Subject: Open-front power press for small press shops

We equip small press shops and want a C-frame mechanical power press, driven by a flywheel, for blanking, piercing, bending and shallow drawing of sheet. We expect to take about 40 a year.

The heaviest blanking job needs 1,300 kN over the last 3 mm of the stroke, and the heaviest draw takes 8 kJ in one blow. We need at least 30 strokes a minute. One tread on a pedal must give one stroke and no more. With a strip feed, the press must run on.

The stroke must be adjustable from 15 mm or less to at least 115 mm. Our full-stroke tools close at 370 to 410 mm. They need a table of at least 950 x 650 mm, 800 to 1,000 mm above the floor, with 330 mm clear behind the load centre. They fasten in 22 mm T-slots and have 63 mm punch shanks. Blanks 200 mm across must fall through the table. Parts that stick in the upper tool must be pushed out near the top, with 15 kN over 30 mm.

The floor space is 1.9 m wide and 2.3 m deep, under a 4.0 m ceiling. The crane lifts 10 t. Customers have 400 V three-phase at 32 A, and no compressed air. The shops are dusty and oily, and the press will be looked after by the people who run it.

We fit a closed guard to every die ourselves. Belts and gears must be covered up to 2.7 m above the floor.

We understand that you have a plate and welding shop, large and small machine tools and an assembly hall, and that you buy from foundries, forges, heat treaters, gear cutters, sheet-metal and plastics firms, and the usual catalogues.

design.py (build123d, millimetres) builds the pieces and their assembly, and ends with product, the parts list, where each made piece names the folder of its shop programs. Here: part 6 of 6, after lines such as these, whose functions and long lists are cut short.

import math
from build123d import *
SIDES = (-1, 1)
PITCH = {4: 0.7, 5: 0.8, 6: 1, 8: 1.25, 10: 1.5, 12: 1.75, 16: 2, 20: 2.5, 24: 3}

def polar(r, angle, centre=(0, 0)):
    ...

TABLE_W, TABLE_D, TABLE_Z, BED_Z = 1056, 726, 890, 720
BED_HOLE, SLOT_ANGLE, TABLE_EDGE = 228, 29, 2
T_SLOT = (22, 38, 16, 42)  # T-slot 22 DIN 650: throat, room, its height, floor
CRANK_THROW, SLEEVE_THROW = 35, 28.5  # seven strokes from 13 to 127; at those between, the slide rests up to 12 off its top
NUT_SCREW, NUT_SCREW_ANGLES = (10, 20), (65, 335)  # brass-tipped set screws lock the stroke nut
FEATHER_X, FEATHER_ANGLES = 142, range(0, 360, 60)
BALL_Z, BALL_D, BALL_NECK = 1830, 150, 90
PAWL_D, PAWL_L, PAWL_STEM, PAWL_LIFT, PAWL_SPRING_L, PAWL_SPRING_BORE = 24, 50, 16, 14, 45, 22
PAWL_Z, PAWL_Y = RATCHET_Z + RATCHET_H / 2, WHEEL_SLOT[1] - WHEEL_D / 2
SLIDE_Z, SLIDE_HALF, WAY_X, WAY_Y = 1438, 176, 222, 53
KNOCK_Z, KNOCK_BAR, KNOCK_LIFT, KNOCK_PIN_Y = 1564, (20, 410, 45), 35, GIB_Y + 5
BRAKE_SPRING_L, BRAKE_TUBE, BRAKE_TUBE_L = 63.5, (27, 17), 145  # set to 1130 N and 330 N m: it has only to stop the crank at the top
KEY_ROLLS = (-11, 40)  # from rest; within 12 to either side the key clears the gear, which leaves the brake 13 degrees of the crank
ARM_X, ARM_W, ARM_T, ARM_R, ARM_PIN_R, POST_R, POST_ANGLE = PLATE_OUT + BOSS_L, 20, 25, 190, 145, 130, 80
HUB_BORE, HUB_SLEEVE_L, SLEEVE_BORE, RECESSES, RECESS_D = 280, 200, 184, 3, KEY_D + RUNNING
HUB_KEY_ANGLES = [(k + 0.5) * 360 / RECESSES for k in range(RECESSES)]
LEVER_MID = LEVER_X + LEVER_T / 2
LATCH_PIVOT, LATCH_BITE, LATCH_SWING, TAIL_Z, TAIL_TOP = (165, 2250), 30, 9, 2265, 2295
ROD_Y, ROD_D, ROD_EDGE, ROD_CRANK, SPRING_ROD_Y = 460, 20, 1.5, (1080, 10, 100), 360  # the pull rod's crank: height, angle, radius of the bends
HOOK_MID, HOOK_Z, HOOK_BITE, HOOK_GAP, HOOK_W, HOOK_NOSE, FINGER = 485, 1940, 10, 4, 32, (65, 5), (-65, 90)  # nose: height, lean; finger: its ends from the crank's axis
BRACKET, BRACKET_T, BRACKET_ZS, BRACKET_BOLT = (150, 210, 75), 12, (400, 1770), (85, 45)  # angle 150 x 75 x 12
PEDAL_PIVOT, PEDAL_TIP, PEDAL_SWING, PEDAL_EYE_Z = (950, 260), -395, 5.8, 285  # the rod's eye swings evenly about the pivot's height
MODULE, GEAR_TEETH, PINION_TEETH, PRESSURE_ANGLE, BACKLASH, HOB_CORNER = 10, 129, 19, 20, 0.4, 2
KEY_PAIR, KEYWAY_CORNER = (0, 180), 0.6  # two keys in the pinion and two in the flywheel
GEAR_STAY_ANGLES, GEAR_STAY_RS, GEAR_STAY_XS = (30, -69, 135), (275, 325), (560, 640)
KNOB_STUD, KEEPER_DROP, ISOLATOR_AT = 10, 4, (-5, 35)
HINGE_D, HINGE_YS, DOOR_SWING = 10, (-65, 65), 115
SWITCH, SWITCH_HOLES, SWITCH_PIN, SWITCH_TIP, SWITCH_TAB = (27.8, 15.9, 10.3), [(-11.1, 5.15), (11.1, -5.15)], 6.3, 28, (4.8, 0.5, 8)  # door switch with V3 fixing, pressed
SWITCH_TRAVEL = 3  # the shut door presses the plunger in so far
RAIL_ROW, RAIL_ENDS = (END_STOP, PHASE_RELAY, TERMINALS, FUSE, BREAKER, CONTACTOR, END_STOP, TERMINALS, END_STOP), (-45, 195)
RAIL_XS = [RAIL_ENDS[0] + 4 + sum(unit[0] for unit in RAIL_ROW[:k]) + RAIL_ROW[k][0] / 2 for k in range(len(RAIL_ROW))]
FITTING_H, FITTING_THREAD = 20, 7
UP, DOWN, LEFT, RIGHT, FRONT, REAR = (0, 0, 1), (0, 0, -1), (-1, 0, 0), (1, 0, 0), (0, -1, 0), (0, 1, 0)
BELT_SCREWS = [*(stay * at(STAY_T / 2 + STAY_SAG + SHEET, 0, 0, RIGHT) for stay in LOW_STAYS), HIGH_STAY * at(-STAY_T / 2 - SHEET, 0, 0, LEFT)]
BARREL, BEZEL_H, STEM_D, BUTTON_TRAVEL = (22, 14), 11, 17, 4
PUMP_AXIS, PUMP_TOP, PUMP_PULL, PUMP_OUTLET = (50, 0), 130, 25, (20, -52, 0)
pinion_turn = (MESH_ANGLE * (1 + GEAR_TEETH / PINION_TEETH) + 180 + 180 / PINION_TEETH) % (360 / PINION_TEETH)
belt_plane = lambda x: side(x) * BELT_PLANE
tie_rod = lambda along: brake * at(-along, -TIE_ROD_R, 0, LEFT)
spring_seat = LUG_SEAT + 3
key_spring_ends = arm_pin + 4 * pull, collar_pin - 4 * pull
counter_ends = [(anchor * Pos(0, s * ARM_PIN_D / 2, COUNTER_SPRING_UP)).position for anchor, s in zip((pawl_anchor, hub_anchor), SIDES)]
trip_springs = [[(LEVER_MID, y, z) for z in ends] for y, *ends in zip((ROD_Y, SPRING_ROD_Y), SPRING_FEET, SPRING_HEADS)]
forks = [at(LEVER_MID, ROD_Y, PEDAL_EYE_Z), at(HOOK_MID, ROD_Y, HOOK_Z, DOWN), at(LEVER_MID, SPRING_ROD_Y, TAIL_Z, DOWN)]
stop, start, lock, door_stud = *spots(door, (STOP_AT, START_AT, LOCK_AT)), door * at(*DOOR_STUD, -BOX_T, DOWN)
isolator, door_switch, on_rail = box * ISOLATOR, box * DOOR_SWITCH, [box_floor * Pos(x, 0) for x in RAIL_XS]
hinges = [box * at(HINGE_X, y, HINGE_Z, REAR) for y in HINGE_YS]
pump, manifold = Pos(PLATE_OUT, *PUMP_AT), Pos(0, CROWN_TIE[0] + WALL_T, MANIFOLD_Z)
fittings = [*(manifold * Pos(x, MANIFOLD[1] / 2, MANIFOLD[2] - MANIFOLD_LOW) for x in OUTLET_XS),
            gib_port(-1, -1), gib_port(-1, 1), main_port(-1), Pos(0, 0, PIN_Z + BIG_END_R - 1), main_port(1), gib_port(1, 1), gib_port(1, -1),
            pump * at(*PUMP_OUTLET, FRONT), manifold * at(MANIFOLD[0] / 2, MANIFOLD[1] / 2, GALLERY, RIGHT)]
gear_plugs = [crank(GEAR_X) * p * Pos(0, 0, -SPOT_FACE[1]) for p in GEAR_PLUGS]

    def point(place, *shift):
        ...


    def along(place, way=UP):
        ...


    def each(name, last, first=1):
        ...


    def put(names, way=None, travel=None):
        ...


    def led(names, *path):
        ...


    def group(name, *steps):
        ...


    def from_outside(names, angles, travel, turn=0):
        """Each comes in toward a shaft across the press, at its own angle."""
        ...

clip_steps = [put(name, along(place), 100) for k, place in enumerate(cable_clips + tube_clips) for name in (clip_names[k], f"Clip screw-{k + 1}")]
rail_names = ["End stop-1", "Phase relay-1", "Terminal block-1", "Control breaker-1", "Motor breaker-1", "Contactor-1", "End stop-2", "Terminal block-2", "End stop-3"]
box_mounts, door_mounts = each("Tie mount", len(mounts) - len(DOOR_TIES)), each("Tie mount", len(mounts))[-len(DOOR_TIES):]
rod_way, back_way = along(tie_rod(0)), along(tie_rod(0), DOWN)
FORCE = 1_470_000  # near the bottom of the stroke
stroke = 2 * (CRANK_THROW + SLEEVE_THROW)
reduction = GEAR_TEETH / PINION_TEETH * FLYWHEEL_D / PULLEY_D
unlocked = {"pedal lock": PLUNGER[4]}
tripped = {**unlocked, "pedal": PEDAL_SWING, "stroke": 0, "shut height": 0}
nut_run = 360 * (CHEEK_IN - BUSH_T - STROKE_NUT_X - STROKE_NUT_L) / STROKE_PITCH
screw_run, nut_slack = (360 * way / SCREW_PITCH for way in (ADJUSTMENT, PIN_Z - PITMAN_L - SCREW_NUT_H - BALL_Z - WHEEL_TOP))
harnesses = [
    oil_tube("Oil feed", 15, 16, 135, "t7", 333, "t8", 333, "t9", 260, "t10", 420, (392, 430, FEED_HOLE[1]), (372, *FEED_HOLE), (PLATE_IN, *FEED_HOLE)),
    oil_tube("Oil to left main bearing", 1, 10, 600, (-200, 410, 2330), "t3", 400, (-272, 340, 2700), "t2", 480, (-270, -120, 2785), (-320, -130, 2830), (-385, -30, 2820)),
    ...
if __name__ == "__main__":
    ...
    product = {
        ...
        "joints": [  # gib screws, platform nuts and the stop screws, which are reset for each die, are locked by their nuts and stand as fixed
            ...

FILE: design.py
            {"name": "rod", "type": "hinge", "on": "pedal", "moves": "rod", "at": point(forks[0]), "axis": RIGHT},
            {"name": "hook", "type": "hinge", "on": "rod", "moves": "hook", "at": point(forks[1]), "axis": LEFT, "range": [-1, 6]},
            {"name": "latch", "type": "hinge", "on": "frame", "moves": "latch", "at": (LEVER_MID, *LATCH_PIVOT), "axis": LEFT, "range": [0, LATCH_SWING]},
            {"name": "spring rod", "type": "slide", "on": "frame", "moves": "spring rod", "at": trip_springs[1][0], "axis": DOWN, "range": [0, 32]},
            {"name": "door", "type": "hinge", "on": "frame", "moves": "door", "at": point(hinges[0]), "axis": UP, "range": [0, DOOR_SWING], "after": {"door knob": 360 * KNOB_STUD}, "holds_by": "hand"},
            {"name": "door knob", "type": "screw", "on": "frame", "moves": "door knob", "at": point(lock), "axis": LEFT, "pitch": PITCH[6], "range": [0, 360 * KNOB_STUD], "comes_out": True},
            {"name": "door switch", "type": "slide", "on": "frame", "moves": "door switch", "at": point(door_switch, SWITCH_PIN, SWITCH_TIP, SWITCH[2] / 2), "axis": LEFT, "range": [0, SWITCH_TRAVEL]},
            {"name": "stop", "type": "slide", "on": "door", "moves": "stop", "at": point(stop), "axis": RIGHT, "range": [0, BUTTON_TRAVEL]},
            {"name": "start", "type": "slide", "on": "door", "moves": "start", "at": point(start), "axis": RIGHT, "range": [0, BUTTON_TRAVEL]},
            {"name": "isolator", "type": "hinge", "on": "frame", "moves": "isolator", "at": point(isolator), "axis": FRONT, "range": [0, 90]},
            {"name": "oil pump", "type": "slide", "on": "frame", "moves": "plunger", "at": point(pump, *PUMP_AXIS, PUMP_TOP), "axis": UP, "range": [0, PUMP_PULL], "holds_by": "hand"},
        ],
        "loops": [
            {"between": ["screw", "slide"], "at": (0, 0, BALL_Z), "axis": RIGHT, "type": "ball"},
            {"between": ["frame", "rod"], "type": "slot", "at": (HOOK_MID, ROD_Y, BRACKET_ZS[1] + BRACKET_T / 2), "axis": RIGHT, "along": UP},
        ],
        "couples": [
            {"follows": "gear", "drive": "crank", "ratio": 1, "between": ["Hub sleeve-1", "Rolling key-1"]},  # the clutch, once the pedal has freed the key; with the pedal up, the gear runs on and the crank stands
            {"follows": "backshaft", "drive": "gear", "ratio": -GEAR_TEETH / PINION_TEETH, "between": ["Pinion-1", "Bull gear-1"]},
            {"follows": "rotor", "drive": "backshaft", "between": ["Motor pulley-1", "Flywheel-1"], "belt": "V-belt-1"},  # all five belts pull
        ],
        "followers": [
            {"joint": "latch", "between": ["Catch screw-1", "Trip hook-1"], "toward": -1},
            {"joint": "spring rod", "between": ["Fork pin-3", "Latch-1"], "toward": -1},
            {"joint": "hook", "between": ["Trip hook-1", "Inner collar-1", "Catch screw-1"], "toward": -1},
            {"joint": "key", "between": ["Key arm-1", "Latch-1"], "toward": 1},
            {"joint": "counter pawl", "between": ["Counter pawl-1", "End cap-1"], "toward": -1},
            {"joint": "ratchet", "between": ["Ratchet head-1", "Slide-1"], "pushed": True},
            {"joint": "door switch", "between": ["Door switch plunger-1", "Starter door-1"], "toward": 1},
        ],
        "stops": [
            *({"joint": "pedal", "at": end, "between": ["Pedal lever-1", "Front plate-1"]} for end in (0, PEDAL_SWING)),
            *({"joint": "knockout", "at": end, "between": ["Knockout bar-1", "Slide-1"]} for end in (0, KNOCK_LIFT)),
            *({"joint": "key", "at": end, "between": ["Key arm-1", "Crankshaft-1"]} for end in KEY_ROLLS),
            {"joint": "counter pawl", "at": 0, "between": ["Counter pawl-1", "End cap-1"]},
            {"joint": "latch", "at": 0, "between": ["Latch-1", "Pivot screw-3"]},
            {"joint": "lock ring", "at": 0, "between": ["Lock ring-1", "Eccentric sleeve-1"]},
            {"joint": "stroke nut", "at": 0, "between": ["Stroke nut-1", "Lock ring-1"]},
            {"joint": "stroke nut", "at": nut_run, "between": ["Stroke nut-1", "Main bush-2"]},
            {"joint": "screw nut", "at": screw_run, "between": ["Screw nut-1", "Pitman-1"]},
            {"joint": "screw nut", "at": -nut_slack, "between": ["Screw nut-1", "Ball screw-1"]},
            {"joint": "pawl", "at": 0, "between": ["Pawl-1", "Ball screw-1"]},
            {"joint": "pawl", "at": PAWL_LIFT, "between": ["Pawl-1", "Ratchet head-1"]},
        ],
        "springs": [
            {"copy": "Key spring-1", "from": ["key", key_spring_ends[0]], "to": ["crank", key_spring_ends[1]]},
            {"copy": "Counter spring-1", "from": ["counter pawl", counter_ends[0]], "to": ["gear", counter_ends[1]]},
            {"copy": "Brake spring-1", "from": ["frame", point(tie_rod(spring_seat))], "to": ["brake nut", point(tie_rod(spring_seat + BRAKE_SPRING_L))]},
            *({"copy": copy, "from": ["frame", foot], "to": [rod, head]} for copy, rod, (foot, head) in zip(("Pedal spring-1", "Latch spring-1"), ("rod", "spring rod"), trip_springs)),
            {"copy": "Pawl spring-1", "from": ["pawl", (0, PAWL_Y - PAWL_L, PAWL_Z)], "to": ["ratchet", (0, PAWL_Y - PAWL_L - PAWL_SPRING_L, PAWL_Z)]},
        ],
        # 72 N m at 1460 rpm through belts and gears, at 92%; the flywheel gives the blow, 53 kN m at 4 above the bottom; the brake is the shoe brake, which always drags
        "drives": [{"joint": "crank", "by": ["Motor housing-1", "Motor shaft-1"], "rated": 2300, "peak": 5800, "speed": round(6 * 1460 / reduction), "brake": True}],
        "tools": [{"on": "Slide-1", "at": (0, 0, SLIDE_Z), "payload_kg": 150}, {"on": "Bolster-1", "at": (0, 0, TABLE_Z), "payload_kg": 600}],
        "carries": [{"on": ["Bolster-1"], "newtons": 6000}],
        "fills": [{"in": "Oil tank-1", "of": "mineral oil", "litres": 0.3}],
        "harnesses": harnesses,
        "tolerances": {"together": [["Pitman", "Pitman cap"]]},
        "stands": False,
        "mounted": each("Foot", 4),
        "order": [
            put("Left side plate-1"),
            put(["Throat doubler-2", "Inner cheek-1"], RIGHT, 100),
            put("Guide block-1", RIGHT, 100),
            put("Throat doubler-1", LEFT, 100),
            put("Left cheek-1", LEFT, 100),
            put("Pivot boss-1", LEFT, 100),
            put([*each("Bed rib", 3), "Crown tie-1", "Tie plate-1", "Base tie-1", "Cross bar-1", "Rear bridge-1"], RIGHT, 200),
            group("right side", put("Right side plate-1"), put(["Throat doubler-3", "Inner cheek-2"], LEFT, 100), put("Guide block-2", LEFT, 100),
                  put(["Throat doubler-4", *each("Pivot boss", 4, 2)], RIGHT, 100), put("Right cheek-1", RIGHT, 100)),
            put("@right side", RIGHT, 200),
            put("Front plate-1", FRONT, 100),
            put("Lock block-1", RIGHT, 100),
            put(each("Foot", 4), DOWN, 100),
            put("Bed plate-1", FRONT, 800),
            put([*each("Foot gusset", 2), *each("Table gusset", 2), "Rear gusset-1"], LEFT, 200),
            put([*each("Foot gusset", 4, 3), *each("Table gusset", 4, 3), "Rear gusset-2"], RIGHT, 200),
            put("Deck plate-1", UP, 100),
            put(each("Motor stand", 2), UP, 100),
            put("Lower platform-1", UP, 100),

            group("crank", put("Crankshaft-1"), put("Eccentric sleeve-1", RIGHT, 1050), *from_outside(each("Feather key", len(FEATHER_ANGLES)), FEATHER_ANGLES, 150), put("Lock ring-1", RIGHT, 750), put("Stroke nut-1", RIGHT, 700),
                  *from_outside([[f"Stroke nut screw-{k}", f"Stroke nut screw tip-{k}"] for k in (1, 2)], NUT_SCREW_ANGLES, 80)),
            led("@crank", (0, 0, -CRANK_THROW - SLEEVE_THROW / 2), (-1400, 0, 0)),
            group("left main", put("Main housing-1"), put("Main bush-1", RIGHT, 160), put("Bush pin-1", RIGHT, 40)),
            put("@left main", LEFT, 300),
            group("right main", put("Main housing-2"), put("Main bush-2", LEFT, 160), put("Bush pin-2", LEFT, 40)),
            put("@right main", RIGHT, 600),
            put(each("Housing screw", 8), LEFT, 200),
            put(each("Housing screw", 16, 9), RIGHT, 200),

            put(each("Gib", 4, 3), DOWN, 650),
            led(each("Gib bolt", 16, 9), (0, 198, 0), (0, 0, 1400)),
            put("Stop screw-2", UP, 100),
            put("Stop nut-2", UP, 120),
            led(["Oil fitting-9", "Oil fitting-13"], (0, 0, 15), (0, -500, 0)),
            group("ratchet", put("Ratchet head-1"), put("Pawl spring-1", REAR, 260), put("Pawl-1", REAR, 360), put("Pawl pin-1", RIGHT, 80), put("Cross pin-1", UP, 60)),
            group("ball", put("Ball screw-1"), put("Split ring-1", LEFT, 120), put("Split ring-2", RIGHT, 120), put("Take-up nut-1", UP, 480), put(each("Split ring screw", 4), UP, 480)),
            group("screw lock", put("Lock plate-1"), put("Lock pad-1", REAR, 30)),
            group("slide", put("Slide-1"), put("Ball seat-1", UP, 420), put("@ball", UP, 400), put("Jam nut-1", UP, 430),
                  {**put("@ratchet", UP, 360), "aside": {name: (0, -PAWL_LIFT, 0) for name in ("Pawl-1", "Pawl pin-1", "Cross pin-1")}}, put("Ratchet circlip-1", UP, 300), put("Screw nut-1", UP, 280), put("Pitman-1", UP, 220),
                  put("@screw lock", FRONT, 250), put(each("Lock screw", 2), FRONT, 200), put(["Liner dowel-1", *each("Cap dowel", 2)], UP, 200), put("Pitman liner-1", UP, 200),
                  put(each("Clamp stud", 2), FRONT, 200), put("Shank clamp-1", FRONT, 200), put([*each("Clamp nut", 2), "Shank screw-1"], FRONT, 200),
                  put("Knockout bar-1", FRONT, 450), put(each("Spring pin", 2), RIGHT, 320)),
            led("@slide", (0, 0, -260), (0, -800, 0)),
            group("cap", put("Pitman cap-1"), put("Liner dowel-2", DOWN, 200), put("Pitman liner-2", DOWN, 200)),
            put("@cap", UP, 300),
            put(each("Cap washer", 4), UP, 300),
            put(each("Cap bolt", 4), UP, 300),
            put(each("Gib", 2), FRONT, 300),
            put(each("Gib bolt", 8), FRONT, 300),
            led(["Oil fitting-8", "Oil fitting-14"], (0, 0, 15), (0, -500, 0)),
            put(each("Oil plug", 4), DOWN, 15),
            group("left gib screws", put(each("Gib screw", 8)), put(each("Gib nut", 8), RIGHT, 120)),
            put("@left gib screws", LEFT, 200),
            group("right gib screws", put(each("Gib screw", 16, 9)), put(each("Gib nut", 16, 9), LEFT, 120)),
            put("@right gib screws", RIGHT, 200),

            put(["Oil pump-1", "Oil tank-1", "Pump plunger-1"], RIGHT, 500),
            put(each("Pump screw", 2), RIGHT, 500),
            put("Oil fitting-15", FRONT, 100),
            group("distributor", put("Oil distributor-1"), put(each("Oil fitting", 7), UP, 30), put("Oil fitting-16", RIGHT, 30)),
            put("@distributor", UP, 1000),
            led(each("Distributor screw", 2), (0, 60, 0), (0, 0, 1000)),
            put(each("Oil fitting", 12, 10), UP, 300),
            *clip_steps[2:],

            put("Backshaft-1", LEFT, 1300),
            *(step for k, out, inward, rings in ((1, LEFT, RIGHT, []), (2, RIGHT, LEFT, [put(name, RIGHT, 300) for name in each("Locating ring", 2)])) for step in (
                group(f"housing {k}", put(f"Bearing housing-{k}"), put(f"Shaft seal-{2 * k - 1}", out, 100), *rings[:1]),
                put(f"@housing {k}", out, 500),
                put(each("Bearing housing screw", 6 * k, 6 * k - 5), out, 100),
                put([f"Bearing outer ring-{k}", f"Bearing inner ring-{k}"], out, 350),
                *rings[1:],
                put(f"Shaft spacer-{k}", out, 300),
                group(f"cover {k}", put(f"Bearing cover-{k}"), put(f"Shaft seal-{2 * k}", inward, 50)),
                put(f"@cover {k}", out, 300),
                put(each("Bearing cover screw", 6 * k, 6 * k - 5), out, 100))),
            put(each("Grease nipple", 2), DOWN, 300),

            group("pull rod", put("Pull rod-1"), put("Spring pin-3", RIGHT, 60), *(put(name, DOWN, 500) for name in ("Rod washer-1", "Pedal spring-1", "Rod bracket-1", "Fork nut-1", "Fork-1")),
                  *(put(name, UP, 200) for name in ("Rod bracket-2", "Fork nut-2", "Fork-2"))),
            put("@pull rod", RIGHT, 400),
            put(each("Bracket bolt", 4), RIGHT, 400),
            group("spring rod", put("Spring rod-1"), put("Fork nut-3", UP, 60), put("Fork-3", UP, 60), put("Fork pin-3", RIGHT, 60), put("Rod washer-2", DOWN, 500), put("Latch spring-1", DOWN, 500)),
            led("@spring rod", (0, 0, 60), (0, -100, 0), (400, 0, 0)),
            put("Spring rod nut-1", DOWN, 50),
            led("Latch-1", (0, 0, 60), (450, 0, 0)),
            put(["Pivot screw-1", "Pivot screw-3", "Catch screw-1"], RIGHT, 400),
            led("Pedal lever-1", (0, 0, -40), (0, -1800, 0)),
            put("Pedal pad-1", UP, 100),
            put("Pivot screw-2", RIGHT, 450),
            put("Fork pin-1", RIGHT, 400),
            put(["Pedal lock-1", "Pedal lock pin-1"], RIGHT, 100),

            group("rolling key", put("Rolling key-1"), put("Key arm-1", LEFT, 50), put("Cross pin-2", UP, 60), put("Spring anchor-1", RIGHT, 60)),
            put("@rolling key", RIGHT, 450),
            group("inner collar", put("Inner collar-1"), put("Spring anchor-2", LEFT, 50)),
            put("@inner collar", RIGHT, 400),
            put("Key spring-1", (0, *polar(1, POST_ANGLE * 3 / 4)), 150),
            led("Trip hook-1", (0, 25, 0), (0, 0, 60), (400, 0, 0)),
            put("Fork pin-2", RIGHT, 400),
            put(each("Gear stay", 3), RIGHT, 450),
            put(each("Stay bolt", 9, 4), RIGHT, 450),
            put("Rear guard cover-1", RIGHT, 350),
            put("Gear guard cover-1", RIGHT, 350),
            group("hub sleeve", put("Hub sleeve-1"), *from_outside(each("Hub key", RECESSES), HUB_KEY_ANGLES, 50)),
            group("gear", put("Bull gear-1"), put("@hub sleeve", RIGHT, 300), put("Gear bush-1", LEFT, 100), put("Gear bush-2", RIGHT, 100),
                  put(each("Grease nipple", 4, 3), LEFT, 30), *(put(f"Oil plug-{k}", along(p), 30) for k, p in enumerate(gear_plugs, 5))),
            put("@gear", RIGHT, 350),
            led("Crank key-1", (0, -20, 0), (100, 0, 0)),
            put("Outer collar-1", RIGHT, 100),
            put("End cap-1", RIGHT, 100),
            put(each("End cap bolt", 5), RIGHT, 100),
            group("counter pawl", put("Counter pawl-1"), put("Spring anchor-3", RIGHT, 60)),
            put("@counter pawl", RIGHT, 100),
            put(["Pivot screw-4", "Hub anchor-1"], RIGHT, 100),
            put("Counter spring-1", RIGHT, 100),

            *(led(name, (0, *polar(12, pinion_turn + a)), (250, 0, 0)) for name, a in zip(each("Shaft key", 2), KEY_PAIR)),
            *from_outside(each("Flywheel key", 2), KEY_PAIR, 60, pinion_turn),
            put("Pinion-1", RIGHT, 250),

            put("Pinion plate-1", RIGHT, 150),
            put(each("Pinion screw", 2), RIGHT, 150),

            put("Drum key-1", UP, 100),
            put("Brake drum-1", LEFT, 200),
            put("Drum cap-1", LEFT, 50),
            put(each("Drum cap screw", 2), LEFT, 50),
            put("Drum screw-1", UP, 130),
            put("Drum screw-2", FRONT, 130),
            group("front shoe", put("Brake shoe-2"), put("Brake lining-2", back_way, 250)),
            group("brake", put("Brake shoe-1"), put("Brake lining-1", rod_way, 250), put("Brake rod-1", rod_way, 400), put("Brake rod nut-1", back_way, 60),
                  put("Brake lock nut-1", rod_way, 340), put("@front shoe", rod_way, 360)),
            put("@brake", LEFT, 150),
            put("Anchor screw-1", LEFT, 150),
            group("hand nut", put("Star nut-1"), put("Brake tube-1", back_way, 30)),
            *(put(name, rod_way, 300) for name in ("Brake washer-1", "Brake spring-1", "@hand nut")),

            group("motor", put("Motor plate-1"), put(each("Platform stud", 4), DOWN, 60), put(each("Platform nut", 4), DOWN, 140), *clip_steps[:2],
                  put(["Motor housing-1", "Motor cowl-1", "Motor shaft-1"], UP, 100), put(each("Motor washer", 4), DOWN, 200), put(each("Motor washer", 8, 5), UP, 16),
                  put(each("Motor bolt", 4), DOWN, 200), put(each("Motor nut", 4), UP, 16)),
            put("@motor", UP, 150),
            put(each("Platform nut", 8, 5), DOWN, 90),
            group("guard back", put("Belt guard back-1"), put([*each("Lower belt stay", 2), "Upper belt stay-1"], RIGHT, 200)),
            put("@guard back", LEFT, 450),
            led(each("Stay bolt", 2), (-60, 0, 0), (0, 0, -200), (-500, 0, 0)),
            led("Stay bolt-3", (-40, 0, 0), (0, 40, 0), (0, 0, 1000)),
            put("Flywheel-1", LEFT, 300),
            put("Flywheel plate-1", LEFT, 100),
            put(each("Flywheel bolt", 2), LEFT, 100),
            put("Motor pulley-1", LEFT, 250),
            put("Pulley washer-1", LEFT, 150),
            put("Pulley bolt-1", LEFT, 150),
            {"put": each("V-belt", 5), "in_place": "wound"},  # endless belts, rolled into their grooves with the motor let down
            group("belt guard", put("Belt guard face-1"), put("Belt guard band-1", RIGHT, 50)),
            put("@belt guard", LEFT, 300),
            *(put(each("Belt guard bolt", 2 * k, 2 * k - 1), along(belt_plane(0) * p), 50) for k, p in enumerate(BELT_SCREWS, 1)),

            group("gear guard", put("Gear guard band-1"), put("Gear guard ledge-1", LEFT, 50), put("Rear guard ledge-1", LEFT, 50),
                  *(put(name, RIGHT, 50) for name in ("Gear guard face-1", "Hub cover ring-1", "Hub cover disc-1"))),
            put("@gear guard", RIGHT, 400),
            put(each("Cover bolt", 7), LEFT, 40),
            led(each("Cover bolt", 12, 8), (-20, 0, 0), (0, 1300, 0)),
            *from_outside([each("Gear guard bolt", 2 * k, 2 * k - 1) for k in (1, 2, 3)], GEAR_STAY_ANGLES, 50),

            put("Bolster-1", FRONT, 800),
            *(led(names, (0, 0, -120), (s * 400, 0, 0)) for k, s in enumerate(SIDES, 1)
              for names in (f"Bolster dowel-{k}", each("Bolster washer", 2 * k, 2 * k - 1), each("Bolster bolt", 2 * k, 2 * k - 1))),
            group("bridge", put("Knockout bridge-1"), put("Stop boss-1", FRONT, 50), put("Stop screw-1", UP, 100), put("Stop nut-1", UP, 120)),
            put(each("Bridge washer", 4), FRONT, 100),
            put("@bridge", FRONT, 300),
            put(each("Bridge screw", 4), FRONT, 100),

            group("keeper", put("Lock keeper-1"), put("Keeper nut-1", RIGHT, 30)),
            group("box", put("Starter box-1"), put("@keeper", LEFT, 60), put(each("Hinge pin", 2), FRONT, 30), put(box_mounts, LEFT, 130), put(each("Cable gland", 2), RIGHT, 30), put(each("Gland nut", 2), LEFT, 130),
                  put(["Isolator plate-1", "Isolator knob-1"], REAR, 30), led("Isolator contacts-1", (0, -85, 0), (-130, 0, 0)),
                  put(["Door switch-1", "Door switch plunger-1"], LEFT, 50), put(each("Switch screw", 2), REAR, 30), put(each("Switch nut", 2), FRONT, 20)),
            put("@box", LEFT, 250),
            put([*each("Box bolt", 4), "Rail-1"], LEFT, 250),
            group("earth screw", put("Rail screw-3"), put("Earth washer-1", RIGHT, 20)),
            put(each("Rail screw", 2), LEFT, 250),
            put("@earth screw", LEFT, 250),
            *(led(name, (0, x - RAIL_ENDS[0] + 30, 0), (-250, 0, 0)) for name, x in zip(reversed(rail_names), reversed(RAIL_XS))),
            put("Cable gland-4", REAR, 50),
            led("Cable gland-3", (0, 0, -15), (0, -200, 0)),
            group("door", put("Starter door-1"), put(each("Hinge socket", 2), FRONT, 30), *(put(name, RIGHT, 40) for name in ("Door stud-1", "Door seal-1", "Earth washer-2", "Door stud nut-1")),
                  *(put(unit, LEFT, 40) for unit in (["Stop bezel-1", "Stop button-1"], ["Start bezel-1", "Start button-1"])),
                  put(["Stop contacts-1", "Start contacts-1", *door_mounts], RIGHT, 40)),
            {**put("@door", UP, 20), "turn": {"at": point(hinges[0]), "axis": UP, "angle": 90}},
            put("Motor lid-1", FRONT, 100),
            put("Door knob-1", LEFT, 100),
        ],
        "show": [
            {"move": unlocked, "seconds": 0.4},
            *(step for turns in (1, 2) for step in ({"move": tripped, "seconds": 0.5},
                                                    {"move": {"crank": 360 * turns, "stroke": 0, "shut height": 0}, "seconds": 1.6, "steady": True},
                                                    {"move": {"pedal": 0}, "seconds": 0.6})),
        ],
        "spec": {
            "grams": 8_000_000,
            "size": [1655, 2025, 3570],
            "loads": [{"on": "Bolster-1", "newtons": FORCE, "way": DOWN}, {"on": "Slide-1", "newtons": FORCE, "way": UP}, {"joint": "pedal", "newtons": 500}],
            "work": [{"drive": "crank", "by": "motor", "out": "slide", "travel": stroke, "newtons": FORCE}],
            "flows": [{"of": "oil", "bar": 4, "in": point(fittings[-1], 0, 0, FITTING_H - 2), "out": point(fittings[3], 0, 0, FITTING_H - 2), "bore": 2.5}],
            "volts": 400,
            "watts": 11000,
            "mates": [["Bolster-1", "T-slot 22", (*polar(TABLE_D / 2, SLOT_ANGLE), TABLE_Z + T_SLOT[2] - T_SLOT[3]), (*polar(1, SLOT_ANGLE), 0)], ["Motor plate-1", "IEC 160M base"]],
        },
    }
